Hi, we have a customer that fits out metro stations with wayfinding systems, and they want a guide robot for the concourse. Think of a child-sized astronaut that rolls about, holds a portrait touchscreen in both hands, greets people and leads them to the right exit. They'll put their own software and station maps on it. We expect about 100 a year.

It has to stay within a 550 mm circle, also when it turns on the spot, be no taller than 1,450 mm and weigh 50 kg at most. The screen should be 13 inches or more, with the whole touch area between 450 and 950 mm above the floor, so that children and wheelchair users reach it. It leads at 1 m/s on polished stone, stops within 600 mm from that speed, and manages ramps up to 5 degrees, slower if need be. There are stairs and escalators everywhere, and it must never drive off an edge. One charge lasts 8 hours. It finds its dock by itself and is full again within 6 hours; the dock will be built to suit the robot. The head should turn at least 40 degrees each way and nod at least 10, with the 25 mm finger gap of ISO 13854 round it.

People will lean on it. Count on 150 N downward on a hand or on the screen's frame, 100 N downward on top of the head, and 200 N when somebody thumps the emergency stop. That stop must take the drive power away without relying on software, and the robot must then stay put on a ramp. Staff still have to be able to wheel it away when it is stopped or switched off.

---

**What the concourse asks**

The mass budget is 37 kg. A sum of the pieces comes nearer 41.6 kg, so I size the running gear for that, 408 N.

- A 5 degree ramp pulls with 408 × sin 5° = 36 N. Starting at 0.5 m/s² adds 21 N.
- At 1 m/s, with 0.1 s to react and 1.4 m/s² of braking, it stops in 0.10 + 1/(2 × 1.4) = 0.46 m. Edges must be seen further ahead than that.
- 55 W for 8 hours is 440 Wh.
- A lean on a fingertip acts 232 mm ahead of the robot's axis. Over the front casters it tips with 150 × (0.232 − 0.151) = 12 N m, against the weight's 62 N m.

**Layout choices**

| Choice | Taken | Rejected | Why it loses |
|---|---|---|---|
| Drive line | through the centre of a 500 mm round base, four casters | 100 mm behind the centre, casters in front | in turning, the base alone sweeps 2 × (250 + 100) = 700 mm |
| Wheel mounting | sprung swing arms | rigid axles | casters bridge a dip and lift the driven wheels, and the brakes with them |
| Screen support | steel brackets through the chest | carried by the hands | play in two printed arms would show at the screen, and its leads would have no straight way |
| Edge sensing | floor camera plus eight sensors at the rim | rim sensors alone | they warn 51 mm ahead, enough for only 0.2 m/s |
| Large shells | vacuum formed | injection moulded | a dozen large mould tools for 100 sets a year |

The arms are fixed, as nothing in the brief needs them to move.

**Keeping tyres on polished stone**

Two 140 mm hub motors stand 380 mm apart. Each hangs on an arm that pivots 84 mm ahead of the axle and 48 mm above the floor. The spring gives 5.7 N/mm × 12 mm = 68 N; at the tyre that is 68 × 80/84 = 65 N, and with motor and arm about 93 N. The casters keep (408 − 186)/408 = 54%.

Braking unloads a tyre by 48/84 = 0.57 of its drag. At a friction of 0.4 the pair therefore brakes with 2 × 0.4 × 93/(1 + 0.4 × 0.57) = 60 N, which holds the ramp's 36 N. A wheel can rise 13 mm and drop 8 mm between rubber buffers.

The casters sit on a 195 mm radius, as far out as they can swivel inside the skirt. The 8 mm steel chassis plate puts weight near the floor.

**Edges, people and the stop**

The floor camera under the screen sees the floor from 490 mm ahead of the casters, against the 460 mm stop. Without its report the robot creeps at 0.2 m/s. A laser scanner looks through a 22 mm slot round the base; six sonars look forward and four back.

The stop button has three contacts. Two feed separate relay coils and the driver's two torque-off inputs; the third cuts the neck's motors. Spring-applied brakes of 4 N m then fall in. A flush button lifts them straight from the battery, and the robot shuts down with 10% of its charge left for this. Once the pack is empty or isolated, the charge socket feeds the same button from a 24 V pack that staff carry; one comes with each robot.

**Carrying the leaning visitor**

Two 40 × 40 × 2 aluminium columns run up the legs to a folded sheet frame. A thump of 200 N, 529 mm above the deck, gives 53 N m a column, or 14 MPa on 3,670 mm³; beside its welds 6061 yields at about 105.

Each arm hangs on a 6 mm steel plate. 150 N at the fingertips, 220 mm ahead of it, is 33 N m. On the 24 × 6 section (144 mm³) that is 229 MPa, so S355 it is; S235 would stand at its yield.

The three fingers round the screen's edge are 21 mm thick, as 26 mm thick ones would sweep 560 mm in turning. 150 N on the tip of one, 45 mm from the palm, is 6.8 N m. On a tube of 21.2 mm with a 3 mm wall (688 mm³) that is 10 MPa, where printed PA12 bears about 45. At the elbow the same load pries the forearm open over its 40 mm core: 150 × 0.204/0.02 = 1,530 N on the tie rod. Whether its insert and preload bear that as the PA12 creeps has to be worked out.

The screen's frame reaches 179 mm ahead of the front panel. 150 N there is 27 N m. Two upper studs, 100 mm above the lower pair, take it as a pull of 134 N each; the 2 mm front panel behind them is still to be sized.

**Axes**

| Axis | Needs | Has |
|---|---|---|
| Each wheel | (36 + 21) N × 0.07 m / 2 = 2.0 N m | 3 N m rated, 7 peak, of which 6 are used |
| Head turn | 3 kg × (0.17 m)² × 5.2 rad/s² = 0.45 N m, to reach 60 degrees/s in 0.2 s | stepper and 5:1 belt, 1.5 N m rated |
| Head nod | about 1.6 N m for the head's weight, to be measured | servo, 3 N m rated, 6 peak |

The head turns on two 25 × 42 × 9 bearings, their centres 35 mm apart. 100 N on the cap at full nod gives 100 × 0.302 × sin 12° = 6.3 N m, more than the servo's peak. The head then sinks onto two sleeved steel pins 1 degree past its range, and these carry the load.

**Pieces, materials and processes**

| Family | Material | Process | What it asks of the shape |
|---|---|---|---|
| Drum, skirt, cover, torso and head shells | ABS, 2.5 to 3 mm | vacuum formed, routed | draft, no undercuts, seams where halves part |
| Visor | smoked PC | vacuum formed | one unbroken pane; the lights glow through |
| Legs, arms, hands, ribs, sensor holders | PA12 | powder printed | walls mostly 2 mm, ways out for powder |
| Trims, camera pods, shoulder lights | resin | printed | small and thin |
| Chassis, screen mount, arm plates | steel | laser cut, some bent | flat blanks, inner radius equal to thickness |
| Torso frame, deck, shelves | aluminium 5052 | laser cut, some bent | clinch nuts in thin sheet |
| Swing arms, pivot blocks, neck parts | aluminium 6061, stainless nod shaft | milled or turned | bores reamed in line |

Bought: hub motors with brakes and encoders, casters, battery, driver, two computers, a 15.4 inch display, sensors, stepper, servo and bearings.

**Leads up the legs**

Power and the floor camera's lead go up the left leg; network, stop, switch and brake release go up the right. Three leads pass the 16 mm bore of the neck shaft; the two that go on into the head have slack over the nod axis. Leads to the drum halves and the back shell have service loops or an in-line connector.

**Building and opening it**

The chassis is built first, then skirt, drum, deck with columns, base cover, platform and legs. Torso frame, neck, chest, screen, back, arms and head follow. The screen arrives with its brackets on, and its nuts go on through the open back.

On a standing robot both drum halves, the back shell and the head shells slide off. The battery leaves downward with its tray once the skirt is off, so the robot must be raised for that, by 150 mm. A stand carries its upper deck through the scanner slot meanwhile, as the skirt encloses the chassis plate until it drops. Two steel bars, 40 × 15 × 700 mm, slide through the slot from front to back, 145 mm to each side of the axis. Two people lift the robot by them onto two trestles, 345 mm high and 550 mm apart. Half the weight, 204 N, gives 28 N m in a bar, or 19 MPa on 1,500 mm³. The stand comes with the first robot.

**Check against the brief**

| Target | Verdict |
|---|---|
| 550 mm circle, also when turning | met on paper: the base is 500 mm across, and the fingers round the screen reach 274 mm from the axis and sweep 548 mm. That leaves 1 mm of radius for the scatter of the printed arms; to be measured, and the fingers drawn in if they reach further |
| 1,450 mm high | met: 1,293 mm |
| 50 kg | met on paper: 37 kg budgeted, 41.6 kg summed, and 43.7 kg once the 4.8 kg battery grows from 20 to 28.9 Ah; to be weighed |
| Screen 13 inch, touch area 450 to 950 mm | met: 15.4 inch, 508 to 836 mm |
| 1 m/s, stop in 600 mm | met by calculation: 460 mm, but 41.6 kg × 1.4 m/s² = 58 N uses nearly all of the 60 N of grip. At 43.7 kg these 60 N stop it in 0.10 + 43.7/(2 × 60) = 0.46 m; to be tested on the real floor |
| 5 degree ramps | met forward, at 0.5 m/s. In reverse the push is held to 40 N, only 4 N over the slope's pull, or 3 N with the larger pack, so backing uphill is to be tested; a start adds 21 N, so until that succeeds it turns on the spot and climbs forward, and this turn is to be tested on the slope too |
| Never over an edge | to be tested, and **missed** on wet ramps if water halves the grip; the camera's margin is only 30 mm. It sees 1,500 mm ahead, so braking starts at 1,000 mm: at half the grip the stop on the level is 0.10 + 1/(2 × 0.7) = 0.81 m. On a 5 degree ramp half the grip, 30 N, is less than the slope's pull, so there it would slide even when braked. Stiffer wheel springs must load the tyres more, or the buyer must keep it off wet ramps, which is still to be asked; ramps are to be tested wet |
| 8 hours | **missed**: at an average of 55 W a new battery lasts 512 Wh × 0.9/55 W = 8.4 h, but with the brakes lifted all day only 512 × 0.9/75 = 6.1 h; a battery that has lost a tenth of its capacity falls short. The pack must grow to 55 × 8/(25.6 × 0.9 × 0.9) = 21.2 Ah at least, and to 21.2 × 75/55 = 28.9 Ah if the brakes stay lifted all day (0.8 A, or 20 W), plus what the wheels draw, which is to be measured. The chassis has no room for that as it is laid out: made 89 mm longer, the pack would run into the dock receiver, 73 mm behind it. Where the larger pack goes has to be worked out |
| Docks by itself, full in 6 hours | both to be tested; at 5 A the larger pack takes 28.9/5 = 5.8 h plus the taper, and longer if the computers stay on. The dock therefore gives 8 A: less 55 W/25.6 V = 2.1 A for the robot itself, that makes 28.9/5.9 = 4.9 h plus the taper |
| Head 40 and 10 degrees | met: 45 and 12 |
| Customer's software and maps | an Android computer takes them, with a network lead to the navigation computer; the commands between the two are to be agreed |
| 25 mm finger gap | met by calculation: at least 25 mm at shoulders and camera bar, through the nod, but without the formed shells' scatter; to be gauged, and the neck shaft lengthened if need be. The neck ball leaves 3 mm at the collar, too little for a finger. At the head's rim the servo presses with 40 N at most. On a neck shaft 6 mm shorter only 21 mm would stay free; even where that gap leans by 45 degrees, the lift makes it √((14.8 + 6)² + 14.8²) = 25.5 mm |
| Leaning loads | hands, screen frame and head: sized above, save for the points left open there and the ABS crown under the cap; to be tested. Stop button: **missed** when the 200 N are held, see below |
| Stop without software, holds on a ramp, can be wheeled away | met by the circuit; holding is 60 N against 36 N, or 37 N with the larger pack, on dry stone only; wet ramps stay open, as said under edges. The robot's own pack cannot lift the brakes once it is empty or isolated at its own switch, so the charge socket also feeds their release, from a pack that staff carry |

The thump on the stop is a strength load only. Held steadily, 200 N at 743 mm is 149 N m, while the weight resists with about 408 N × 0.151 m = 62 N m, so the robot would slide or tip. The button must face upward on a ledge that rests on the torso frame and stands out behind the head, about 210 mm from the axis. With the rear casters turned inward, to 113 mm, 200 N there tips with 200 × 0.097 = 19 N m against the weight's 408 × 0.113 = 46 N m. How the back shell slides off past this ledge, and how the stop's leads reach it, has to be worked out. There is no contact bumper, so reversing is limited to 0.1 m/s and a stall ends the move.

The model that follows has neither the stop's ledge nor the larger battery yet; both hold up its release, as does the open question of wet ramps.

design.py (build123d, millimetres) builds the pieces and their assembly, and ends with product, the parts list, where each made piece names the folder of its shop programs. Its other words: bodies: what moves as one, the first standing still; joins: how the copies of a body hold; joints: a tree, each at 0 in the pose drawn; stops: copies that meet at the end of a range; couples: gears, screws, belts and cables; rolls: how it runs on the floor; springs: their two ends; cables: drawn only; order: each copy with the way it comes from, and how far; show: about six seconds of the product at work; along: threaded on before the wire is fixed; yearly: how many are made in a year; spec: the ratings, loads, sizes and flows of such a product; drives: what moves each axis. Part 1 of 5:

FILE: design.py
"""Reception guide robot: an astronaut figure on a round wheeled base, holding a touchscreen. It faces -y; its left is +x."""

import math
from bisect import bisect
from functools import cache
from itertools import accumulate

from build123d import *


# ---------------------------------------------------------------- Directions and patterns

UP, DOWN, FRONT, BACK, LEFT, RIGHT = (0, 0, 1), (0, 0, -1), (0, -1, 0), (0, 1, 0), (1, 0, 0), (-1, 0, 0)
SIDES = (1, -1)
STANDING = (Align.CENTER, Align.CENTER, Align.MIN)
HANGING = (Align.CENTER, Align.CENTER, Align.MAX)


def pair(x, *rest):
    return [(x, *rest), (-x, *rest)]


def corners(x, y, centre=(0, 0)):
    return [(centre[0] + i * x, centre[1] + j * y) for j in SIDES for i in SIDES]


def polar(r, degrees):
    """A point at that angle from straight ahead."""
    return r * math.sin(math.radians(degrees)), -r * math.cos(math.radians(degrees))


def seat(point, way=UP):
    """A place whose z axis points that way."""
    return Plane(point, z_dir=way).location


def level(points, z, way=UP, frame=Pos()):
    return [frame * seat((x, y, z), way) for x, y in points]


def upright(points, y, way, frame=Pos()):
    return [frame * seat((x, y, z), way) for x, z in points]


def sideways(points, x, way, frame=Pos()):
    return [frame * seat((x, y, z), way) for y, z in points]


# ---------------------------------------------------------------- Sizes: general

CLEAR = {2.5: 2.9, 2.9: 3.2, 3: 3.4, 3.5: 3.9, 4: 4.5, 5: 5.5, 6: 6.6, 8: 8.4}  # clearance holes
PILOT = {2.9: 2.3, 3.5: 2.8}  # holes for thread-forming screws
PITCH = {2.5: 0.45, 3: 0.5, 4: 0.7, 5: 0.8, 6: 1}
CLINCH_HOLE = {3: 4.2, 4: 5.4, 5: 6.4}
SHEET, BRACKET, PLATE = 2, 3, 5  # thin sheet, brackets, load-bearing plates
BASE_WALL, SHELL_WALL, PRINT_WALL = 3, 2.5, 2
SEAM, BOND, FILM = 0.6, 0.2, 0.1  # gap between two shells; bond lines of paste and of liquid glue
DRAFT, LEAD_IN = 1.5, 0.5
WIRE_HOLE, WIRE_BORE, PLUG_SLOT = 13, 10, (16, 9)  # a grommet that passes a JST XH-2 or PH-3 plug, a slot that passes a USB-C plug
PCB, PCB_HOLE, STANDOFF, VOLTS = 1.6, 3.2, 8, 25.6

# ---------------------------------------------------------------- Sizes: base, heights from the floor

BASE_R, SKIRT_Z, DRUM_Z, SLOT_Z, COVER_Z, RING_Z, PLATFORM_Z = 250, 30, 95, 188, 210, 237, 262
# Outer profiles from the rim to the axis: radius, height above the piece's lowest edge, corner radius.
SKIRT = ((BASE_R, DRUM_Z - SKIRT_Z, 0), (245, 0, 12), (0, 0, 0))
DRUM_H = SLOT_Z - DRUM_Z - SEAM
DRUM = ((BASE_R, 0, 0), (247.5, DRUM_H, 6), (0, DRUM_H, 0))
COVER_H = RING_Z - COVER_Z
COVER = ((247.5, 0, 0), (247, 7.5, 6), (230, 16, 100), (205, COVER_H, 10), (0, COVER_H, 0))
COVER_OPENING_R, COVER_SEAM_R, COVER_SEAM = 168, 215, (1, 0.8)
SEAL_R, SEAL_W, SEAL_FREE, SEAL_FITTED = 192.3, 6, 3, 2  # foam tape under the platform's rim
PLATFORM_H = PLATFORM_Z - RING_Z - SEAL_FITTED
PLATFORM = ((192, 0, 0), (191.7, 7, 8), (170, PLATFORM_H, 40), (0, PLATFORM_H, 0))
RING_R, RING_INNER_R, RING_H, RING_SLOPE, RING_LAND = 204, 192.5, 8, 30, 1.5
TAB_ANGLE, TAB_R, TAB_LONG, TAB_SHORT = 38, (216.5, 226.5), 44, 32
SONAR_PITCH, SONAR_Z, SONAR_GAP, SONAR_D = 20.5, 136, 15, 10
FRONT_SONARS, REAR_SONARS = [SONAR_PITCH * (k - 2.5) for k in range(6)], [180 + SONAR_PITCH * (k - 1.5) for k in range(4)]
SONAR_ANGLES = FRONT_SONARS + REAR_SONARS
HOLDER_R, SONAR_SCREW = 236, 11  # flat back of the holders in the drum
DRUM_SEAM_Y = 100  # the drum's front and back slide off the standing robot
DOCK_ANGLES, BEACON_ANGLE, SOCKET_ANGLE, ISOLATOR_ANGLE, DOCK_D, DOCK_WEB = (180 - SONAR_PITCH, 180 + SONAR_PITCH), 180, 226, 134, 18, 4  # at the back

# Running gear and frame of the base
CHASSIS_Z, CHASSIS_T, CHASSIS_R = 68, 8, 242
CHASSIS_TOP = CHASSIS_Z + CHASSIS_T
TRACK, WHEEL_R, WHEEL_W, HUB_R, AXLE_D, AXLE_FLAT = 380, 70, 42, 58, 16, 6
ARM_X, ARM_W, ARM_LENGTH, BUMP, DROOP = 137, 28, 84, 9, 5.3  # a wheel rises 13, and drops 8: enough for the foot of a ramp
PIVOT_Z, ARM_EYE_R = 48, 12  # low and far ahead, so that a tyre's load changes by only 0.57 of its push or drag
ARM_SOLE = WHEEL_R + AXLE_FLAT - PIVOT_Z
ARM_BACK, ARM_NECK, ARM_KNEE, ARM_RISE = ARM_SOLE + 20, (18, 54), (28, 58), 12
TAIL_ROOT, TAIL_FROM, TAIL_TO, TAIL_TOP, TAIL_T = 99, 106, 134, 62, 7
PIN_BORE, BUSH_D, BUSH_FLANGE, BLOCK_W, BLOCK_GAP = 10, 14, 1, 50, 30.4  # the bushes (ISO 2795) are sold s7 over their H7 seats, and their bores close to H7 as they are pressed in
PIN_D = PIN_BORE - 0.02  # ground to f7, so that it runs in the fitted bushes
BLOCK_FRONT, BLOCK_BACK, BLOCK_H, BLOCK_WEB = -19, 12, 31, 4
BLOCK_HOLES = [*pair(20, -13), *pair(20, 7)]
BLOCK_SET_X, BLOCK_THREAD, AXLE_THREAD = 20, 10, 12
AXLE_HOLES, CAP_L, CAP_UNDER, CAP_OVER = corners(8, 15), 44, 14, 5.5
SPRING_Y, BUFFER_Y, SPRING_D, SPRING_WIRE, SPRING_FITTED, SPRING_FREE, SPRING_POCKET = -4, 40, 24, 2.5, 58, 70, 3
SPRING_COILS = 7  # 5.7 N/mm and 93 N on each tyre, which leaves 54 % of the weight on the casters; on polished stone (friction 0.4) the tyres brake with 60 N, and the steepest ramp, 5 degrees, pulls with 36
SPRING_Z = PIVOT_Z + ARM_BACK - SPRING_POCKET
SEAT_FLANGE, SEAT_H = 3, 8
TOWER_ROOF = SPRING_Z + SPRING_FITTED + SEAT_FLANGE
TOWER_Y, TOWER_L, TOWER_T, TOWER_WEB, TOWER_FOOT = (SPRING_Y + BUFFER_Y) / 2, 76, 4, -22, -45
TOWER_HOLES = [(-37, y) for y in (-26, 26)]
CASTER_CIRCLE, CASTER_ANGLES = 195, (30, -30, 132, -132)  # as far out as they can swivel in the skirt; the front pair reaches further, as screen and arms weigh there
CASTERS, CASTER_HOLES, CASTER_H, CASTER_R, CASTER_TRAIL = [polar(CASTER_CIRCLE, a) for a in CASTER_ANGLES], corners(21, 21), CHASSIS_Z, 25, 18
BATTERY, BATTERY_Y, BATTERY_Z, PAD_T, PAD_FREE = (140, 200, 100), 55, 37, 4.2, 6
TRAY_X, TRAY_FOOT, TRAY_L = 71, 89, 180
TRAY_HOLES, SHELF_HOLES = corners(82, 75), corners(82, 50)
SHELF_Z = BATTERY_Z + BATTERY[2] + PAD_T
POWER_BOARD, POWER_BOARD_Y, POWER_HOLES = (130, 100), 38, corners(60, 45)
SAFETY_BOARD, SAFETY_BOARD_Y, SAFETY_HOLES = (100, 64), -54, corners(45, 27)
DRIVER, DRIVER_Y, DRIVER_HOLES = (150, 97, 31), -100, corners(71, 38)
BRIDGE_Y, BRIDGE_L, BRIDGE_X, BRIDGE_FOOT, BRIDGE_Z = -132, 128, 79, 97, 115
BRIDGE_HOLES = corners(90, 50)
MOTION_PC, MOTION_PC_Y, MOTION_PC_HOLES = (130, 88, 40), -99, corners(50, 20)
SCANNER_Y, SCANNER_Z, SCANNER_HOLES, SCANNER_D = -180, 150, [*pair(20, -8), (0, 18)], 50
DROP_PAIRS = {"front left": (58, 18), "front right": (-58, -18), "rear left": (119, 145), "rear right": (-119, -145)}  # one each side of a caster; the first also leads a tyre
DROP_R, DROP_ANGLES, DROP_EAR, DROP_PORT, DROP_HOLE_R = 233, [a for two in DROP_PAIRS.values() for a in two], 14, 14, 227
DROP_SENSORS, DROP_HOLES = ([polar(r, a) for a in DROP_ANGLES] for r in (DROP_R, DROP_HOLE_R))
POSTS, POST_D, POST_SCREW = [*pair(100, -55), *pair(100, 88)], 20, 6
DRUM_POSTS, DRUM_POST_D, DRUM_POST_SCREW = [*pair(152, -158), *pair(178, 87), *pair(182, 112), *pair(40, 212)], 10, 4
SKIRT_SPACERS = [*pair(45, -208), *pair(70, 208), *pair(200, 85)]
COUPLING, DRUM_LEAD_X, DRUM_COUPLING_Y, DRUM_CLIPS_Y = (14, 24, 12), 212, 72, (5, -65)  # the front sonars' lead runs under the drum's roof to an in-line connector at the seam
LINER = [(30, -148), (120, -60), (120, 100), (70, 150), (-70, 150), (-120, 100), (-120, -60), (-30, -148)]
LINER_CORNER = 15
DECK_Z, DECK_R, DECK_EDGE = 209, 235, 0.5  # the rim is chamfered, as fingers reach it through the scanner slot
DECK_TOP = DECK_Z + PLATE
COVER_SPACERS = [polar(180, 30 + 60 * k) for k in range(6)]

# ---------------------------------------------------------------- Sizes: legs, heights from the top of the sole ring

LEG_X, SOLE_H, SOLE_RING_H, LEG_H = 83, 36, 7, 196
LEG_Z = PLATFORM_Z + SOLE_H + SOLE_RING_H
# Height, toe, heel, half width, fullness (2 is an ellipse).
LEG = ((-8, -96, 72, 67, 2.4), (0, -96, 72, 67, 2.4), (16, -95, 71, 66, 2.4), (38, -90, 68, 61, 2.4), (60, -79, 63, 54, 2.5), (85, -63, 56, 46, 2.7), (115, -53, 51, 41, 2.9),
       (145, -50, 49, 40, 3), (175, -49, 49, 38, 3.2), (196, -48, 48, 36, 3.4), (204, -47, 47, 35, 3.4))
SHIN_FULLER = 0.2
SHIN = tuple((z, -half, half, toe, n + SHIN_FULLER) for z, toe, heel, half, n in LEG)
CALF = tuple((z, -half, half, heel, n) for z, toe, heel, half, n in LEG)
INSTEP_Z, INSTEP_W = (44, 72), (28, 44)
SOLE_SCREWS, SOLE_OPENING = (-62, 56), (76, 86)
LEG_RIBS, LEG_RIB_T, LEG_SCREWS, LEG_BOSS = (30, 150), 3, [(31, 30), (31, 150), (-31, 150)], (12, 8)  # ribs that clamp the column; screws at y, z
COLUMN_X, COLUMN, COLUMN_WALL, FLANGE, FLANGE_HOLES, CABLE_HOLE = 75, 40, 2, (52, 80, 8), corners(14, 30), 24
HIP_Z, COLUMN_CORNER, GROMMET_ROOM = 512, 3, CABLE_HOLE + 1
COLUMN_L = HIP_Z - DECK_TOP - 2 * FLANGE[2]
COLUMN_HOLES = [(s * COLUMN_X + x, y) for s in SIDES for x, y in FLANGE_HOLES]

# ---------------------------------------------------------------- Sizes: torso, heights from the top of the hip plate

TORSO_Z = HIP_Z + BRACKET
TORSO_AT = Pos(0, 0, TORSO_Z)
# Height, half width, half depth, fullness
TORSO = tuple((z, -a, a, b, n) for z, a, b, n in (
    (-29, 123, 66, 3.5), (-19, 125, 72, 3.5), (5, 126, 82, 3.5), (45, 121, 89, 3.7), (105, 112, 94, 4), (165, 110, 98, 4), (225, 111, 104, 4), (285, 111.5, 107.5, 4),
    (330, 111.5, 106, 3.8), (355, 111.5, 103, 3.3), (370, 110, 99, 2.7), (379, 105, 96, 2.3), (384, 96, 92, 2.05), (388, 84, 84, 2), (392, 70, 70, 2)))
HEM, YOKE_LINE = -19, 385
COLLAR_R, COLLAR_LIP_R, COLLAR_BORE_R, COLLAR_LEDGE_R, COLLAR_H = 92, 87, 79, 72, 5
COLLAR_LEGS = corners(54, 54)
SHOULDER_X, STRIPE_X = 128, 117
STRIPE, SHOULDER = (306, 58, 73), (325, 49, 52)  # ovals: height of the centre, half depth, half height

# Frame and fittings of the torso
FRAME_X, FRAME_Y, FRAME_H, FRAME_EDGE, FRAME_LIP, FRAME_FOOT = 100, 60, 335, 8, 20, 52
PANEL_W = 192
PANEL_SCREWS = [(88, z) for z in (20, 165, 315)]
NECK_SCREWS, FRAME_TAB = corners(88, 45), 18
RIB_X, RIB_Z, RIB_PAD, TAPE_T = 40, (30, 316), (108, 14), 1.5
SHOULDER_Z, SHOULDER_BLOCK, SHOULDER_PLATE = 307, (20, 40, 56), 2.5
SHOULDER_HOLES, SHOULDER_DOWELS = [(4, 13), (-4, -13)], [(-5.5, 13), (5.5, -13)]  # in the block's root: y, and height from its middle
SUPPORT_HOLES, SUPPORT_DOWELS = [(35, 5), (49, -5)], [(34, -6), (50, 6)]  # in its side: distance from the root, and height from its middle
DOWEL, DOWEL_PRESS, DOWEL_SLIP, DOWEL_DRILL, DOWEL_DEPTH, DOWEL_OUT = (4, 12), 3.98, 4.05, 3.8, 10, (3, 5)  # ISO 2338 m6; how far they stand out of root and side
NOTCH_CUTTER, NOTCH_X, NOTCH_RUN, NOTCH_DEPTH = 63, 122, 4, 18
SPEAKERS, SPEAKER_EAR, GRILLE, GRILLE_D = pair(45, 271), 31, [(0, 0), *(polar(8, 60 * k) for k in range(6)), *(polar(16, 30 * k) for k in range(12))], 4
MAIN_PC, MAIN_PC_Z, MAIN_PC_HOLES = (146, 102, 20), 153, corners(50, 37.5)
NECK_BOARD, NECK_BOARD_Z, NECK_BOARD_HOLES = (100, 130), 200, corners(45, 60)
AMPLIFIER, AMPLIFIER_Z, AMPLIFIER_HOLES = (50, 70, 20), 200, pair(30, 0)
PACK_Y, PACK_Z, PACK, PACK_CORNER, PACK_OPENING = 135, 168, (148, 196), 20, (124, 170)
STOP_AT, STOP_HOLE, SWITCH_AT, SWITCH_HOLE = (0, 228), 22.4, (46, 228), (19.2, 12.9)  # 22 mm panel hole to IEC 60947-5-1
RELEASE_AT, RELEASE_HOLE = (-SWITCH_AT[0], SWITCH_AT[1]), 16.2  # the button that lifts the brakes; 16 mm panel hole to IEC 60947-5-1
PACK_RIB_Z, PACK_RIB = 206, (3, 14)
FANS, FAN, FAN_HOLES, FAN_BOSS = pair(33, 135), (60, 60, 15), corners(25, 25), 8
LED_RING, LED_RING_Z = (84, 74, 2), SHOULDER[0] - 3
LED_RING_R = (LED_RING[0] + LED_RING[1]) / 4

# ---------------------------------------------------------------- Sizes: screen, from the middle of its glass

SCREEN_TILT = 8
SCREEN_AT = Pos(0, -213, 672) * Rot(90 - SCREEN_TILT, 0, 0)
DISPLAY, HOUSING, HOUSING_CORNER, HOUSING_EDGE = (207, 331), (246, 368), 16, 4
BEZEL_FRONT, BEZEL_BACK = 2, -20
MODULE, HUMP, HUMP_DEPTH = (222, 346, 10), (214, 330), 34
VESA = corners(37.5, 37.5)  # VESA MIS-D 75
BEZEL_SCREWS = [p for v in (-150, 0, 150) for p in pair(116.5, v)]
# Camera pods: width at the housing, width at the free end, height, front, back, corner radius, sill under the window, screws.
TOP_POD, LOW_POD = (121, 108, 43, 1, -30, 7, 5, 38), (79, 62, 27, -2, -26, 7, 0, 28)
POD_SCREW_Z, POD_LEAD_Z, WINDOW_T = -11, -12, 2
TOP_LENS_Y, LOW_LENS_Y, LOW_PORT = 24, 16.5, 10
TOP_LENSES, LOW_LENSES = ((-33, 0, 9), (-19, 0, 9), (5, 0, 10), (40, -8, 4)), ((4, 0, 7),)  # across, up, diameter; the smallest is the camera's pilot light
DEPTH_CAMERA, CAMERA_SCREW = (94, 24, 26), 14
FLOOR_CAMERA, FLOOR_EAR, FLOOR_LENS, FLOOR_DIP = (22, 12, 10), 15, 4, 27  # it looks so far below level
FLOOR_SEAT = Pos(0, LOW_LENS_Y, LOW_POD[3] - 2.6) * Rot(-FLOOR_DIP - SCREEN_TILT, 0, 0) * Pos(0, 0, -FLOOR_CAMERA[2] - FLOOR_LENS)
MOUNT_W, MOUNT_HALF, MOUNT_FOOT, MOUNT_STUD, MOUNT_PLAY = 100, 66, 28, (40, 50), 2  # slots for the lower studs take up the scatter of four bends
MOUNT_TIP, CARRIER_LIP, CARRIER_SCREWS = 18, 54, pair(35, 44)  # two brackets are screwed onto the carrier on the bench
MOUNT_Y, MOUNT_Z = tuple((SCREEN_AT * Pos(0, 0, -HUMP_DEPTH)).position)[1:]
MOUNT_DEPTH = -MOUNT_Y - FRAME_Y - SHEET
MOUNT_HOLES, MOUNT_WINDOW, FLOOR_COUPLING = corners(*MOUNT_STUD, (0, MOUNT_Z - TORSO_Z)), (92, 72), (0, 80)  # in the front panel
SHROUD_GAP, SHROUD_WALL, SHROUD_RIB, SHROUD_SCREWS, CHEST_OPENING = 4, 2, 8, pair(18, 59), (116, 149)
SHROUD = (MOUNT_W + 2 * SHROUD_GAP, 2 * (MOUNT_HALF + SHROUD_GAP))

# ---------------------------------------------------------------- Sizes: left arm, from the middle of the elbow

ELBOW_X, ELBOW_Z = 177, 713
ELBOW_AT = Pos(ELBOW_X, 0, ELBOW_Z)
FOREARM_IN, FOREARM_DOWN = 10, 10
# Ovals of the upper arm: inner point (x, z), outer point (x, z), half depth.
UPPER_ARM = (((-49, 82), (-49, 177), 47), ((-47, 80), (-19, 165), 48), ((-44, 75), (6, 133), 46), ((-40, 65), (24, 90), 41), ((-35, 47), (32, 47), 34))
ARM_NOTCH, ARM_NOTCH_H = (36, 23), 20
BAND_Z, BAND_H, BAND = 38, 8.7, (34.5, 35)
STEM_X, STEM, STEM_TOP, ELBOW_R, ELBOW_NOSE = -2, (30, 48), 70, 25, 27
FOREARM_RING, FOREARM_END, WRIST = 34, 155, 170
FOREARM = ((35, FOREARM_RING), (39, 48), (43, 74), (46, 115), (47, FOREARM_END))  # radius, distance from the elbow
WRIST_R, CUFF_R, SPIGOT_R = 32, 47, 20
PAD_AT, PAD = 78, (34, 62)
GROOVE_AT, GROOVE_ANGLES = 92, (32, 66)
FINGER_BEND = 17
# Thumb and fingers, in the screen's frame: knuckle, centre of the tip (x, y, z), radius, spread, length behind the knuckle.
FINGERS = ((159.5, (140.5, 45, -5), 15, -30, 3), (148.4, (117, 22, 14.9), 10.6, 3, 23.5), (143.4, (117, -5, 14.9), 10.6, 16, 25.5), (136.4, (117, -32, 14.9), 10.6, 36, 34.5))  # they sweep 548 as the robot turns
FINGER_WALLS = (PRINT_WALL, 3, 3.9, 3.9)  # the lower two run together: their hollows stay 1.5 apart down to the palm's
PALM = ((0, 0, 0, WRIST_R - 2, WRIST_R), (0, -2, 15, 26, 34), (2, -4, 30, 20, 36), (3, -4, 44, 12, 30))  # ovals, from the wrist: centre, half width, half height
SUPPORT_T, TONGUE, ELBOW_SCREW_Z, ELBOW_SEAT = 6, (-14, 10, -13), 24, 4  # sized for 150 N on the hand
SUPPORT_BACK = -SHOULDER_BLOCK[0] / 2
SUPPORT_Y = SUPPORT_BACK - SUPPORT_T / 2
ARM_SCREWS = [(-10, 108), (-1, 80)]
ROD_FROM, ROD_NUT = -20, -10
CORE_FROM, CORE_TO, CORE_WALL, PEGS, PEG_D, PEG_HOLE, PEG_L = ELBOW_NOSE + PRINT_WALL, WRIST - 2, 2.5, pair(15, 0), 6, 6.8, 4  # the tube in the forearm that the tie rod clamps

# ---------------------------------------------------------------- Sizes: neck, heights from the floor

NECK_PLATE_Z = TORSO_Z + FRAME_H
NECK_TOP = NECK_PLATE_Z + PLATE
PAN_BEARING, PAN_SEAT = (25, 42, 9), 41.98  # 6905 in an N7 seat
HOUSING_L, HOUSING_D, HOUSING_FLANGE, HOUSING_HOLES = 44, 50, (74, 6), [polar(32, 45 + 90 * k) for k in range(4)]
SHAFT_Z, SHAFT_BORE, SHAFT_NECK_D, SHAFT_FLANGE, SHAFT_SPIGOT = 800, 16, 30, (50, 7), (20, 3)
SHAFT_THREAD, SHAFT_PITCH, SHAFT_RELIEF, SHAFT_SPIGOT_D = 8.5, 1.5, (22.5, 3), SHAFT_SPIGOT[0] - 0.04
BELT_PITCH, BELT_W, BELT_Z, TEETH, BELT_CENTRES = 2, 9, 862, (80, 16), 62.7  # GT2, 228 long
PULLEY_TOP, PULLEY_SET_Z = 872.5, 858.5
STEPPER_HOLES, STEPPER_PILOT = corners(15.5, 15.5), 22  # NEMA 17
FLAG_HOLES, FLAG_W, FLAG_R, PAN_STOP_R, PAN_STOP_D, PAN_STOP_H = pair(7, -20), 14, 60, 54, 12, 20
HOME_SENSOR_Y, HOME_EAR = -44, 12
PAN, PAN_STOP, NOD, NOD_STOP = 45, 48, 12, 13
PAN_STOPS = pair(*polar(PAN_STOP_R, PAN_STOP + math.degrees(math.asin((FLAG_W + PAN_STOP_D) / 2 / PAN_STOP_R))))
NOD_Z, YOKE_Z = 991, 933
YOKE, YOKE_BASE, YOKE_CHEEK, YOKE_HOLES = (60, 48, 82), 10, 8, corners(10, 18)
YOKE_ROOT, SERVO_THREAD = 6.5, YOKE_CHEEK + 0.5  # the servo's lower threads run out through the fillet at the cheek's root
NOD_BEARING, NOD_FLANGE, NOD_SEAT = (8, 16, 5), (18, 1.1), 15.99  # F688-2RS in an N7 seat
SERVO_X, SERVO_T, HORN, HORN_HOLES, SERVO_HOLES = 45, 33, (22, 39), [polar(8, 45 + 90 * k) for k in range(4)], [*pair(16, 8), *pair(16, -42)]
CRADLE, CRADLE_LEDGE, CRADLE_TOP, CRADLE_SET, CRADLE_HOLES = (42, 24), 29, 62, 12, [*pair(13, 38), *pair(13, 54)]
CRADLE_BORE = NOD_BEARING[0] + 0.02
CROSS_PIN, HORN_PILOT, NOD_PLAY = (3, CRADLE[1]), (6, 2), 0.3  # ISO 8752 pin through cradle and shaft; the shaft's spigot in the horn; end play at the circlip
STOP_PIN, STOP_PIN_Z, STOP_PIN_BORE, NOD_STOP_D = (6, 20), 21, 5.98, 10
NOD_NOTCH, NOD_NOTCH_Z, NOD_NOTCH_CORNER = round(2 * STOP_PIN_Z * math.sin(math.radians(NOD_STOP)) + NOD_STOP_D, 1), 14, 4.5

# ---------------------------------------------------------------- Sizes: head, from the crossing of the pan and nod axes

HEAD_AT = Pos(0, 0, NOD_Z)
# Height, half width, depth of the face, depth of the back, fullness.
HEAD = ((-64, 76, 76, 76, 2), (-57, 104, 104, 104, 2), (-50, 132, 135, 122, 2.3), (-38, 158, 162, 138, 2.65), (-19, 176, 182, 150, 2.9), (10, 186, 196, 158, 2.9), (42, 188, 200, 162, 2.8),
        (80, 187, 197, 163, 2.65), (125, 182, 190, 161, 2.55), (175, 174, 178, 154, 2.5), (215, 163, 166, 143, 2.5), (243, 148, 154, 130, 2.5), (263, 127, 138, 113, 2.45),
        (277, 102, 115, 92, 2.35), (285, 70, 79, 66, 2.2), (290, 40, 42, 40, 2), (294, 15, 15, 15, 2))
HEAD_FRONT = tuple((z, -a, a, -face, n) for z, a, face, back, n in HEAD)
HEAD_BACK = tuple((z, -a, a, back, n) for z, a, face, back, n in HEAD)
CHIN, CROWN = -45, 290  # through the nod the rim stays at least 25 (the finger gap of ISO 13854) from collar, shoulders and camera pod, where the servo presses with 40 N at most
CHIN_LAND, CROWN_OPENING_R, RIM_CUT = 2.5, 32, 8  # routed, so that the rims are blunt
CAP_Z = CROWN + FILM
NECK_R, NECK_BOTTOM, NECK_RIM = 111, -103, -30  # the ball leaves 3 at the collar, too little for a finger
NECK_FLANGE_R, CHIN_BORE_R, CHIN_PEGS, CHIN_PEG = 118, 106, [polar(113, 45 + 90 * k) for k in range(4)], 4  # the chin plate lies on the neck ball's flange
NECK_LUGS, NECK_LUG_L = pair(94, -21), 13
FACE_TILT = 14
FACE = Pos(0, -140, 115) * Rot(90 - FACE_TILT, 0, 0)
MASK_T = 3
VISOR_WALL, LINER_FROM, LINER_TO = 2, 2.6, 4.6  # depths under the visor's face
FACE_OPENING, FACE_OPENING_Z, FACE_OPENING_CORNER = (248, 206), 102, 45
CHEEK_AT, CHEEK_BARS, CHEEK_BAR, CHEEK_PITCH, CHEEK_D = (100, -48), (21, 32, 36, 32, 21), 6, 7.5, 44  # the router leaves the bars' ends round
SMILE, SMILE_W = ((0, -94), (14, -97), (34, -104), (58, -107), (81, -98), (96, -81)), 8
CHEEK_BOARD, CHEEK_BOARD_Y, CHEEK_SCREWS = (40, 46), 4, pair(13, 21)
LIGHT_BOSS = 10
SMILE_BOARD, SMILE_SCREWS = [(104, -72), (104, -93), (82, -115)], pair(54, -91)
# Side panel and ear, seen from the side: y, z, corner radius.
SIDE_PANEL = ((-172, 5, 0), (-95, 13, 60), (-10, 32, 28), (-10, 202, 26), (-70, 218, 60), (-125, 212, 0))
EAR = ((-116, 30, 3), (-8, 30, 22), (-8, 204, 22), (-97, 200, 23))
PANEL_T, EAR_T = 1.4, 1.2
CAP_D, CAP_RING_H, CAP_H, MIC_D, MIC_HOLES = 86, 8, 12, 70, [polar(30, 60 * k) for k in range(6)]
LID_SCREWS, MIC_LEAD = [(0, 11), (0, -11)], (14, 16)
MIC_T, MIC_PORT, MIC_DUCT, MIC_PEGS, MIC_PEG = 4, 3, 11, pair(22, 0), 3  # each microphone has a duct of its own
GASKET_D, GASKET_FREE, GASKET_FITTED = 10, 3, 2.25
FORMER_T, FORMER_FOOT, HEAD_CLIP_Z = 6, -10, 84
HEAD_SCREWS, FACE_SCREWS = [*pair(130, 45), *pair(60, 225)], pair(108, 45)


# ---------------------------------------------------------------- Features


def holes(d, points):
    """Round holes in the open sketch."""
    with Locations(*points):
        Circle(d / 2, mode=Mode.SUBTRACT)


def windows(size, corner, points):
    """Rounded openings in the open sketch."""
    with Locations(*points):
        RectangleRounded(*size, corner, mode=Mode.SUBTRACT)


def bores(d, depth, places):
    """Holes in the open part, down from each place."""
    with Locations(*places):
        Cylinder(d / 2, depth, align=HANGING, mode=Mode.SUBTRACT)


def plug_slot(place, depth):
    """A way for a lead with its plug on, down from a place in the open part."""
    with BuildPart(mode=Mode.PRIVATE) as slot:
        with BuildSketch():
            RectangleRounded(*PLUG_SLOT, 2.5)
        extrude(amount=-depth)
    add(place * slot.part, mode=Mode.SUBTRACT)


def lead_ins(d, places):
    """Chamfers at the mouths of holes in the open part."""
    with Locations(*places):
        Cone(d / 2 - LEAD_IN, d / 2 + LEAD_IN, 2 * LEAD_IN, align=HANGING, mode=Mode.SUBTRACT)


def bosses(d, height, places):
    """Round bosses on the open part, up from each place."""
    with Locations(*places):
        Cylinder(d / 2, height, align=STANDING)


def block(xs, ys, zs, mode=Mode.ADD):
    """A box between two values on each axis."""
    with Locations(tuple(sum(span) / 2 for span in (xs, ys, zs))):
        Box(*(abs(b - a) for a, b in (xs, ys, zs)), mode=mode)


def outline(points):
    """A face from corners (x, y) or (x, y, radius)."""
    radii = [p[2] if len(p) > 2 else 0 for p in points]
    with BuildSketch() as sketch:
        Polygon(*(p[:2] for p in points), align=None)
        for point, radius in zip(points, radii):
            if radius:
                fillet(sketch.vertices().sort_by_distance((*point[:2], 0))[0], radius)
    face = sketch.face()
    return face if face.normal_at().Z > 0 else -face


def turned(points):
    """A solid of revolution about z from corners (radius, z) or (radius, z, corner radius)."""
    with BuildPart() as part:
        revolve(Plane.XZ * outline(points), Axis.Z)
    return part.part


def tube(outside, bore, length):
    with BuildPart() as part:
        with BuildSketch():
            Circle(outside / 2)
            holes(bore, [(0, 0)])
        extrude(amount=length)
    return part.part


def tapped_hole(d, depth):
    """A blind thread down from z = 0, with the run-out and the point of its drill."""
    core, end = (d - PITCH[d]) / 2, -depth - 3 * PITCH[d]
    return turned([(0, 0), (d / 2, 0), (d / 2, -depth), (core, -depth), (core, end), (0, end - core * math.tan(math.radians(20)))])


def beside(path, distance):
    """The open path (x, y, radius) moved to its left; the corners keep their centres."""
    ways = [(Vector(b[:2]) - Vector(a[:2])).normalized() for a, b in zip(path, path[1:])]
    moved = []
    for (x, y, radius), before, after in zip(path, [ways[0], *ways], [*ways, ways[-1]]):
        out = Vector(-before.Y - after.Y, before.X + after.X) * (distance / (1 + before.dot(after)))
        moved.append((x + out.X, y + out.Y, radius and radius - math.copysign(1, before.cross(after).Z) * distance))
    return moved


def strip(path, t):
    """The section of bent sheet t thick along a middle line (x, y); the inner radius is t."""
    middle = [(x, y, 1.5 * t if 0 < k < len(path) - 1 else 0) for k, (x, y) in enumerate(path)]
    return outline(beside(middle, t / 2) + beside(middle, -t / 2)[::-1])


def hat(half, foot, height, t):
    """The section of a hat: inner half width, half width over the feet, and the height of the crown's far face."""
    wall, low, high = half + t / 2, math.copysign(t / 2, height), height - math.copysign(t / 2, height)
    return strip([(-foot, low), (-wall, low), (-wall, high), (wall, high), (wall, low), (foot, low)], t)


@cache
def dish(profile, wall=0.0):
    """The solid inside a round shell's profile, or the room that a wall leaves in it."""
    rising = math.copysign(1, profile[-1][1] - profile[0][1])
    points = beside(profile, rising * wall) if wall else list(profile)
    rim = profile[0][1] - rising * bool(wall)
    return turned([(0, rim), (points[0][0], rim), *points[1:]])


def mirrored(shape, about=Plane.YZ):
    with BuildPart() as part:
        mirror(shape, about)
    return part.part


# ---------------------------------------------------------------- Sculpted bodies


def smooth(rows):
    """More rows between the given ones, on curves through them."""
    steps = [math.hypot(b[0] - a[0], max(abs(v - u) for u, v in zip(a[1:4], b[1:4]))) for a, b in zip(rows, rows[1:])]
    rates = [[(v - u) / h for u, v in zip(a, b)] for a, b, h in zip(rows, rows[1:], steps)]
    slopes = [rates[0], *([(p * k + q * h) / (h + k) for p, q in zip(a, b)] for a, b, h, k in zip(rates, rates[1:], steps, steps[1:])), rates[-1]]
    middles = [[(u + v) / 2 + h * (p - q) / 8 for u, v, p, q in zip(a, b, m, n)] for a, b, m, n, h in zip(rows, rows[1:], slopes, slopes[1:], steps)]
    return [row for two in zip(rows, middles) for row in two] + [rows[-1]]


def arch(z, x0, x1, depth, n, count=20):
    """Points along half a section, from x1 on the parting over its depth in y to x0; it leans in by the draft."""
    middle, half, lean = (x0 + x1) / 2, (x1 - x0) / 2, abs(depth) * math.tan(math.radians(DRAFT))
    turns = [k * math.pi / 720 for k in range(721)]
    rise = [math.sin(t) ** (2 / n) if 0 < k < 720 else 0 for k, t in enumerate(turns)]
    fine = [(middle + (half - lean * r) * math.copysign(abs(math.cos(t)) ** (2 / n), math.cos(t)), depth * r, z) for t, r in zip(turns, rise)]
    run = [0, *accumulate(math.dist(a, b) for a, b in zip(fine, fine[1:]))]
    spots = [(bisect(run, s := run[-1] * k / count) - 1, s) for k in range(1, count)]
    return [Vector(fine[0]), *(Vector(fine[i]) + (Vector(fine[i + 1]) - Vector(fine[i])) * ((s - run[i]) / (run[i + 1] - run[i])) for i, s in spots), Vector(fine[-1])]


def tangents(points):
    chords = [b - a for a, b in zip(points, points[1:])]
    return [chords[0], *(a * (b.length / a.length) + b * (a.length / b.length) for a, b in zip(chords, chords[1:])), chords[-1]]


@cache
def half_body(rows, wall=0.0, section_of=arch):
    """One half of a body along z, through rows (z, x0, x1, depth, fullness). With a wall: the room in it (or, if negative, a coat over it), reaching 1 past the parting."""
    grid, side = [section_of(*row) for row in smooth(rows)], math.copysign(1, rows[0][3])
    if wall:
        rising = list(zip(*(tangents(column) for column in zip(*grid))))
        grid = [[p - a.cross(b).normalized() * side * wall for p, a, b in zip(ring, tangents(ring), up)] for ring, up in zip(grid, rising)]
        grid = [[Vector(p.X, p.Y if 0 < k < len(ring) - 1 else -side, p.Z if 0 < i < len(grid) - 1 else ring[0].Z) for k, p in enumerate(ring)] for i, ring in enumerate(grid)]
    return Solid.make_loft([Wire([Edge.make_spline(ring, parameters=list(range(len(ring)))), Edge.make_line(ring[-1], ring[0])]) for ring in grid])


def half_shell(rows, low, high):
    """A formed half shell, trimmed at the seam and at two heights."""
    side = math.copysign(1, rows[0][3])
    with BuildPart() as part:
        block((-BASE_R, BASE_R), (side * SEAM / 2, side * BASE_R), (low, high))
        add(half_body(rows), mode=Mode.INTERSECT)
        add(half_body(rows, SHELL_WALL), mode=Mode.SUBTRACT)
    return part.part


def flipped(rows):
    return tuple((z, x0, x1, -depth, n) for z, x0, x1, depth, n in rows)


# ---------------------------------------------------------------- Base: shells


def radial(degrees, r, z):
    """A place on the drum that looks outward; its y axis points up."""
    return Pos(0, 0, z) * Rot(0, 0, degrees) * Rot(90, 0, 0) * Pos(0, 0, r)


def make_skirt():
    with BuildPart() as part:
        add(dish(SKIRT))
        add(dish(SKIRT, BASE_WALL), mode=Mode.SUBTRACT)
        with BuildSketch():  # openings for casters, wheels and drop sensors
            with Locations(*CASTERS):
                Circle(CASTER_R + CASTER_TRAIL + 3)
            with Locations(*pair(TRACK / 2, 0)):
                RectangleRounded(WHEEL_W + 10, 2 * WHEEL_R + 6, 8)
            with Locations(*DROP_SENSORS):
                Circle(DROP_PORT / 2)
            with Locations(*SKIRT_SPACERS):
                Circle(CLEAR[5] / 2)
        extrude(amount=SKIRT[1][2], mode=Mode.SUBTRACT)
    return part.part


def liner_outline(inset=0):
    return outline(beside([(*p, LINER_CORNER) for p in (LINER[-1], *LINER, LINER[0])], inset)[1:-1])


PORT_Z = SONAR_Z - DRUM_Z - SEAM
DRUM_PORTS = ((SONAR_D + 0.5, [radial(a, BASE_R, PORT_Z + s * SONAR_GAP / 2) for a in (*SONAR_ANGLES, BEACON_ANGLE) for s in SIDES]),
              (DOCK_D + 1, [radial(a, BASE_R, PORT_Z) for a in (*DOCK_ANGLES, SOCKET_ANGLE, ISOLATOR_ANGLE)]))


@cache
def whole_drum():
    with BuildPart() as part:
        add(dish(DRUM))
        add(dish(DRUM, BASE_WALL), mode=Mode.SUBTRACT)
        with BuildSketch(Plane.XY.offset(DRUM_H)):  # openings for posts and scanner
            add(liner_outline(PRINT_WALL))
            with Locations((0, SCANNER_Y + SCANNER_D / 2)):
                SlotCenterToCenter(SCANNER_D, SCANNER_D + 4, rotation=90)
            with Locations(*DRUM_POSTS):
                Circle(CLEAR[5] / 2)
        extrude(amount=-BASE_WALL - 0.5, mode=Mode.SUBTRACT)
        for d, places in DRUM_PORTS:
            bores(d, 8, places)
    return part.part


def drum_part(way):
    with BuildPart() as part:
        add(whole_drum())
        split(bisect_by=Plane((0, DRUM_SEAM_Y, 0), z_dir=way).offset(SEAM / 2))
    return part.part


def make_drum_front():
    return drum_part(FRONT)


def make_drum_back():
    return drum_part(BACK)


def make_slot_liner():
    """The dark core of the scanner slot; it hangs from the deck, inside the scanner's blind quarter"""
    with BuildPart() as part:
        with BuildSketch():
            add(liner_outline())
            add(liner_outline(PRINT_WALL), mode=Mode.SUBTRACT)
        extrude(amount=DECK_Z - SLOT_Z - SEAM)
    return part.part


def tab_outline(gap=0.0):
    """A red tab seen from above, straight ahead of the axis."""
    inner, outer, corner = TAB_R[0] + gap, TAB_R[1] - gap, 1.6 - gap
    long, short = TAB_LONG / 2 - 1.8 * gap, TAB_SHORT / 2 - 0.6 * gap
    return outline([(-long, -inner, corner), (-short, -outer, corner), (short, -outer, corner), (long, -inner, corner)])


def cover_height(r):
    """Height of the cover's upper slope at a radius."""
    (r0, z0, _), (r1, z1, _) = COVER[2:4]
    return z0 + (z1 - z0) * (r - r0) / (r1 - r0)


COVER_SEAM_Z = cover_height(COVER_SEAM_R) - COVER_SEAM[1]


def make_base_cover():
    with BuildPart() as part:
        add(dish(COVER))
        add(dish(COVER, BASE_WALL), mode=Mode.SUBTRACT)
        with BuildSketch():
            Circle(COVER_OPENING_R)
            with Locations(*COVER_SPACERS):
                Circle(CLEAR[5] / 2)
            for s in SIDES:
                add(tab_outline(), rotation=s * TAB_ANGLE)
        extrude(amount=COVER_H, mode=Mode.SUBTRACT)
        with BuildSketch(Plane.XY.offset(COVER_SEAM_Z)):  # seam round the top
            Circle(COVER_SEAM_R + COVER_SEAM[0] / 2)
            Circle(COVER_SEAM_R - COVER_SEAM[0] / 2, mode=Mode.SUBTRACT)
        extrude(amount=COVER_H, mode=Mode.SUBTRACT)
    return part.part


def make_base_tab():
    with BuildPart() as part:
        extrude(tab_outline(FILM), COVER_H)
        add(dish(COVER), mode=Mode.INTERSECT)
        add(dish(COVER, BASE_WALL), mode=Mode.SUBTRACT)
    return part.part


def make_base_ring():
    drop = (RING_R - RING_INNER_R - RING_LAND) * math.tan(math.radians(RING_SLOPE))
    with BuildPart() as part:
        with BuildSketch(Plane.XZ):
            Polygon((RING_INNER_R, 0), (RING_R, 0), (RING_R, RING_H - drop), (RING_INNER_R + RING_LAND, RING_H), (RING_INNER_R, RING_H), align=None)
        revolve()
    return part.part


def make_platform():
    with BuildPart() as part:
        add(dish(PLATFORM))
        add(dish(PLATFORM, BASE_WALL), mode=Mode.SUBTRACT)
        with BuildSketch():  # under the soles
            with Locations(*pair(LEG_X, 0)):
                RectangleRounded(*SOLE_OPENING, 6)
            with Locations(*(p for y in SOLE_SCREWS for p in pair(LEG_X, y))):
                Circle(CLEAR[5] / 2)
        extrude(amount=PLATFORM_H, mode=Mode.SUBTRACT)
    return part.part


# ---------------------------------------------------------------- Legs


def boot_plan(inset=0.0):
    front, back = (arch(0, x0 + inset, x1 - inset, depth - math.copysign(inset, depth), n) for _, x0, x1, depth, n in (SHIN[1], CALF[1]))
    return Face(Wire([Edge.make_spline([*back, *front[-2:0:-1]], periodic=True)]))


def make_sole():
    with BuildPart() as part:
        extrude(boot_plan(), SOLE_H, UP)
        extrude(Pos(0, 0, PRINT_WALL) * boot_plan(PRINT_WALL), SOLE_H - 2 * PRINT_WALL, UP, mode=Mode.SUBTRACT)
        extrude(Pos(0, 0, PRINT_WALL) * boot_plan(6), SOLE_H, UP, mode=Mode.SUBTRACT)
        with BuildSketch():
            RectangleRounded(*SOLE_OPENING, 6)
            with Locations(*((0, y) for y in SOLE_SCREWS)):
                Circle(CLEAR[4] / 2)
        extrude(amount=PRINT_WALL, mode=Mode.SUBTRACT)
    return part.part


def make_sole_ring():
    with BuildPart() as part:
        extrude(boot_plan(-0.8), SOLE_RING_H, UP)
        extrude(boot_plan(6 + 2 * BOND), PRINT_WALL, DOWN)  # spigot in the sole
        extrude(Pos(0, 0, -PRINT_WALL) * boot_plan(8), SOLE_RING_H + PRINT_WALL, UP, mode=Mode.SUBTRACT)
    return part.part


def boot_side(z, toe, heel, half, n):
    """Points along one side of the leg from heel to toe, which lie on x."""
    calf, shin = arch(z, -half, half, heel, n), arch(z, -half, half, toe, n + SHIN_FULLER)
    return [Vector(p.Y, abs(round(p.X, 4)), z) for p in (*calf[10:0:-1], *shin[:11])]


def leg_body(side, wall=0.0):
    body = Rot(0, 0, 90) * half_body(LEG, wall, boot_side)
    return body.mirror(Plane.YZ) if side > 0 else body


def leg_half(side):
    """The outer (1) or the inner (-1) half of the left leg; their seam runs down toe and heel."""
    seam, way, far = side * SEAM / 2, (side, 0, 0), side * LEG_X
    grip = COLUMN_X - LEG_X + side * COLUMN / 2
    with BuildPart() as part:
        block((seam, far), (-BASE_R, BASE_R), (0, LEG_H))
        add(leg_body(side, PRINT_WALL), mode=Mode.SUBTRACT)
        for z in LEG_RIBS:  # two ribs that the screws draw onto the column, and the screws' bosses
            block((grip if side > 0 else seam, far), (-BASE_R, BASE_R), (z - LEG_RIB_T / 2, z + LEG_RIB_T / 2))
        bosses(LEG_BOSS[side < 0], LEG_X - 1, sideways(LEG_SCREWS, seam, way))
        add(leg_body(side), mode=Mode.INTERSECT)
        if side > 0:
            bores(CLEAR[3.5], 3, sideways(LEG_SCREWS, seam + 3, LEFT))
            bores(8, LEG_X, sideways(LEG_SCREWS, seam + 3 + LEG_X, LEFT))
        else:
            block((grip, 0), (-COLUMN / 2 - SEAM / 2, COLUMN / 2 + SEAM / 2), (0, LEG_H), Mode.SUBTRACT)
            bores(PILOT[3.5], 15, sideways(LEG_SCREWS, seam, LEFT))
    return part.part


@cache
def make_leg_outer_left():
    return leg_half(1)


@cache
def make_leg_inner_left():
    return leg_half(-1)


def make_leg_outer_right():
    return mirrored(make_leg_outer_left())


def make_leg_inner_right():
    return mirrored(make_leg_inner_left())


def make_instep():
    (low, high), (narrow, wide) = INSTEP_Z, INSTEP_W
    with BuildPart() as part:
        with BuildSketch(Plane.XZ):
            add(outline([(-narrow / 2, low, 2), (narrow / 2, low, 2), (wide / 2, high, 2), (-wide / 2, high, 2)]))
        extrude(amount=PACK_Y)
        add(half_body(SHIN, -PRINT_WALL), mode=Mode.INTERSECT)
        add(half_body(SHIN, -BOND), mode=Mode.SUBTRACT)
    return part.part


# ---------------------------------------------------------------- Torso: shells and trims

CHEST = flipped(TORSO)
RIB_SCREWS = [p for z in RIB_Z for p in pair(RIB_X, z)]
GRILLE_HOLES = [(x + u, z + v) for x, z in SPEAKERS for u, v in GRILLE]
ACCESS_D, OPENING_CORNER = 9, 7  # holes that a screw and its key pass, corners of routed openings


@cache
def torso_half():
    with BuildPart() as part:
        add(half_shell(TORSO, HEM, YOKE_LINE))
        with BuildSketch(Plane.XZ):  # notches for the shoulder blocks
            with Locations(*pair(NOTCH_X, SHOULDER_Z)):
                SlotCenterToCenter(NOTCH_RUN, NOTCH_CUTTER, rotation=90)
        extrude(amount=-NOTCH_DEPTH, mode=Mode.SUBTRACT)
        bores(ACCESS_D, PACK_Y, upright(RIB_SCREWS, PACK_Y, BACK))
    return part.part


def make_chest_shell():
    with BuildPart() as part:
        mirror(torso_half(), Plane.XZ)
        with BuildSketch(Plane.XZ):  # behind the screen
            with Locations((0, MOUNT_Z - TORSO_Z)):
                RectangleRounded(*CHEST_OPENING, OPENING_CORNER)
            with Locations(*GRILLE_HOLES):
                Circle(GRILLE_D / 2)
        extrude(amount=PACK_Y, mode=Mode.SUBTRACT)
    return part.part


def make_back_shell():
    with BuildPart() as part:
        add(torso_half())
        with BuildSketch(Plane.XZ):
            with Locations((0, PACK_Z)):
                RectangleRounded(*PACK_OPENING, OPENING_CORNER)
        extrude(amount=-PACK_Y, mode=Mode.SUBTRACT)
    return part.part


def make_backpack():
    """Carries the stop button, the power switch, the brake release and the fans"""
    inside = PACK_Y - PRINT_WALL
    fan_screws = [(x + u, z + v) for x, z in FANS for u, v in FAN_HOLES]
    with BuildPart() as part:
        for inset, mode in ((0, Mode.ADD), (PRINT_WALL, Mode.SUBTRACT)):
            with BuildPart(mode=mode) as box:
                with BuildSketch(Plane.XZ.offset(-FRAME_Y)):
                    with Locations((0, PACK_Z)):
                        RectangleRounded(PACK[0] - 2 * inset, PACK[1] - 2 * inset, PACK_CORNER - inset)
                extrude(amount=FRAME_Y - PACK_Y + inset)
                fillet(box.edges().group_by(Axis.Y)[-1], 9 - inset)
        block((-PACK[0] / 2 + 1, PACK[0] / 2 - 1), (inside - PACK_RIB[1], inside - 5), (PACK_RIB_Z, PACK_RIB_Z + PACK_RIB[0]))  # takes a blow on the stop button
        block((-PACK[0] / 2 + 3, PACK[0] / 2 - 3), (inside - 5, inside + 0.5), (PACK_RIB_Z, PACK_RIB_Z + PACK_RIB[0]))
        add(half_body(TORSO, -BOND), mode=Mode.SUBTRACT)
        bosses(7, FAN_BOSS, upright(fan_screws, inside, FRONT))
        bores(PILOT[2.9], FAN_BOSS, upright(fan_screws, inside - FAN_BOSS, FRONT))
        with BuildSketch(Plane.XZ.offset(-PACK_Y)):
            with Locations(STOP_AT):
                Circle(STOP_HOLE / 2)
            with Locations(SWITCH_AT):
                Rectangle(*SWITCH_HOLE)
            with Locations(RELEASE_AT):
                Circle(RELEASE_HOLE / 2)
            with Locations(*FANS), GridLocations(0, 7, 1, 7):
                SlotOverall(40, 4)
        extrude(amount=PRINT_WALL, mode=Mode.SUBTRACT)
    return part.part

def make_collar():
    drop = TORSO_Z + YOKE_LINE + SEAM / 2 - NECK_TOP
    with BuildPart() as part:
        with BuildSketch(Plane.XZ):
            add(outline([(COLLAR_LEDGE_R, 0), (COLLAR_R, 0), (COLLAR_R, 1), (COLLAR_LIP_R, COLLAR_H, 2), (COLLAR_BORE_R, COLLAR_H, 1), (COLLAR_BORE_R, PRINT_WALL), (COLLAR_LEDGE_R, PRINT_WALL)]))
        revolve()
        bosses(8, drop, level(COLLAR_LEGS, 0, DOWN))
        bores(PILOT[3.5], 14, level(COLLAR_LEGS, -drop, DOWN))
    return part.part


def oval(x, shape, inset=0.0):
    """An oval round the shoulder, across x."""
    z, depth, height = shape
    return Plane.YZ.offset(x) * Pos(0, z) * Face(Wire([Edge.make_ellipse(depth - inset, height - inset)]))


@cache
def make_shoulder_light_left():
    """Half of the glowing red stripe round the armhole; it comes off with its shell. Left on the back."""
    with BuildPart() as part:
        extrude(oval(STRIPE_X, STRIPE), 30, RIGHT)
        extrude(oval(STRIPE_X, STRIPE, 3), 30, RIGHT, mode=Mode.SUBTRACT)
        block((0, STRIPE_X - SEAM / 2), (SEAM / 2, PACK_Y), (0, YOKE_LINE), Mode.INTERSECT)
        add(half_body(TORSO, -BOND), mode=Mode.SUBTRACT)
    return part.part


def make_shoulder_light_right():
    return mirrored(make_shoulder_light_left())


def make_shoulder_cap():
    with BuildPart() as part:
        extrude(oval(STRIPE_X, STRIPE), 1, LEFT)
        loft([oval(STRIPE_X + 1, STRIPE), oval(SHOULDER_X, SHOULDER)])
        loft([oval(STRIPE_X, STRIPE, 8), oval(SHOULDER_X - SHOULDER_PLATE, SHOULDER, 4)], mode=Mode.SUBTRACT)
        with BuildSketch(Plane.YZ.offset(SHOULDER_X)):  # for the shoulder block
            with Locations((0, SHOULDER_Z)):
                Rectangle(SHOULDER_BLOCK[0] + 2 * BOND, SHOULDER_BLOCK[1] + 4 * BOND)
        extrude(amount=-SHOULDER_PLATE, mode=Mode.SUBTRACT)
    return part.part


# ---------------------------------------------------------------- Screen: z points out of the glass, y up


def make_screen_bezel():
    with BuildPart() as part:
        with BuildSketch(Plane.XY.offset(BEZEL_BACK)):
            RectangleRounded(*HOUSING, HOUSING_CORNER)
        extrude(amount=BEZEL_FRONT - BEZEL_BACK)
        fillet(part.edges().group_by(Axis.Z)[-1], HOUSING_EDGE)
        with BuildSketch():
            RectangleRounded(*(v - 2 * PRINT_WALL for v in HOUSING), HOUSING_CORNER - PRINT_WALL)
        extrude(amount=BEZEL_BACK, mode=Mode.SUBTRACT)
        with BuildSketch():
            RectangleRounded(*(v + 1 for v in DISPLAY), 1)
        extrude(amount=BEZEL_FRONT, mode=Mode.SUBTRACT)
        with BuildSketch():  # screw bosses, which also centre the display
            with Locations(*BEZEL_SCREWS):
                RectangleRounded(10, 8, 2)
        extrude(amount=BEZEL_BACK + SHELL_WALL + FILM)
        bores(PILOT[2.9], 13, level(BEZEL_SCREWS, BEZEL_BACK + SHELL_WALL, DOWN))
        for way, pod in ((BACK, TOP_POD), (FRONT, LOW_POD)):
            edge = way[1] * HOUSING[1] / 2
            bores(CLEAR[2.9], PRINT_WALL, upright(pair(pod[-1], POD_SCREW_Z), edge, way))
            plug_slot(Plane((0, edge, POD_LEAD_Z), x_dir=LEFT, z_dir=way).location, PRINT_WALL)
    return part.part


@cache
def screen_back_body(wall=0.0):
    """The flange and hump of the screen's back, or the room in them."""
    inset = wall * math.tan(math.radians(22.5))
    with BuildPart() as part:
        block((-140, 140), (-200, 200), (BEZEL_BACK + wall, BEZEL_BACK + 6 + wall))
        with BuildSketch(Plane.XY.offset(BEZEL_BACK + wall)):
            RectangleRounded(HUMP[0] - 2 * inset, HUMP[1] - 2 * inset, 34 - inset)
        extrude(amount=-HUMP_DEPTH - BEZEL_BACK, taper=45)
        rims = part.edges().filter_by_position(Axis.X, -120, 120).filter_by_position(Axis.Y, -180, 180).group_by(Axis.Z)
        fillet(rims[0], 14 - wall)
        fillet(part.edges().filter_by_position(Axis.X, -120, 120).filter_by_position(Axis.Y, -180, 180).group_by(Axis.Z)[-1], 5 + wall)
    return part.part


BACK_OUTLINE = (*(v - 2 * PRINT_WALL - SEAM for v in HOUSING), HOUSING_CORNER - PRINT_WALL - SEAM / 2)
BACK_OPENING = (44, 30)  # for the leads


def make_screen_back():
    with BuildPart() as part:
        with BuildSketch():
            RectangleRounded(*BACK_OUTLINE)
            holes(CLEAR[2.9], BEZEL_SCREWS)
            holes(CLEAR[5], VESA)
            windows(BACK_OPENING, OPENING_CORNER, [(0, 0)])
        extrude(amount=-2 * HUMP_DEPTH)
        add(screen_back_body(), mode=Mode.INTERSECT)
        add(screen_back_body(SHELL_WALL), mode=Mode.SUBTRACT)
    return part.part


def pod_outline(pod, inset=0.0):
    wide, narrow, height, _, _, corner, sill, _ = pod
    sill *= bool(inset)
    foot, top = (wide + (narrow - wide) * sill / height) / 2 - inset, narrow / 2 - inset
    return outline([(-foot, sill + inset, corner - 2 - inset), (foot, sill + inset, corner - 2 - inset), (top, height - inset, corner - inset), (-top, height - inset, corner - inset)])


def camera_pod(pod):
    """A pod that stands on the housing's edge at y = 0, open at the front for its window."""
    _, _, _, front, back, _, sill, screw = pod
    with BuildPart() as part:
        extrude(Pos(0, 0, back) * pod_outline(pod), front - back)
        fillet(part.edges().group_by(Axis.Z)[0], 2)
        extrude(Pos(0, 0, front) * pod_outline(pod, 3), back + PRINT_WALL - front, mode=Mode.SUBTRACT)
        extrude(Pos(0, 0, front) * pod_outline(pod, 2), -WINDOW_T, mode=Mode.SUBTRACT)
        bosses(7, 10, upright(pair(screw, POD_SCREW_Z), 0, BACK))
        bores(PILOT[2.9], 10, upright(pair(screw, POD_SCREW_Z), 0, FRONT))
        plug_slot(Plane((0, 0, POD_LEAD_Z), x_dir=LEFT, z_dir=FRONT).location, sill + 4)
    return part.part


def pod_window(pod, lenses, y):
    with BuildPart() as part:
        with BuildSketch():
            add(pod_outline(pod, 2 + BOND))
            for x, up, d in lenses:
                holes(d, [(x, y + up)])
        extrude(amount=WINDOW_T)
    return part.part


def make_top_pod():
    with BuildPart() as part:
        add(camera_pod(TOP_POD))
        bores(CLEAR[3], PRINT_WALL, level(pair(CAMERA_SCREW, TOP_LENS_Y), TOP_POD[4], DOWN))
    return part.part


def make_low_pod():
    with BuildPart() as part:
        add(camera_pod(LOW_POD))
        with BuildPart():  # two wedges that aim the camera at the floor
            with Locations(*(FLOOR_SEAT * Pos(*ear) for ear in pair(FLOOR_EAR, 0))):
                Box(10, FLOOR_CAMERA[1] + 3, 20, align=HANGING)
            extrude(Pos(0, 0, LOW_POD[4] + 1) * pod_outline(LOW_POD, 2), 20, mode=Mode.INTERSECT)
        bores(PILOT[2.9], 8, level(pair(FLOOR_EAR, 0), 0, UP, FLOOR_SEAT))
    return part.part


def make_top_window():
    return pod_window(TOP_POD, TOP_LENSES, TOP_LENS_Y)


def make_low_window():
    return pod_window(LOW_POD, [(x, up, LOW_PORT) for x, up, _ in LOW_LENSES], LOW_LENS_Y)


# ---------------------------------------------------------------- Arms

FOREARM_WAY = Rot(0, 0, -FOREARM_IN) * Rot(90 + FOREARM_DOWN, 0, 0)  # z along the left forearm, x outward, y up
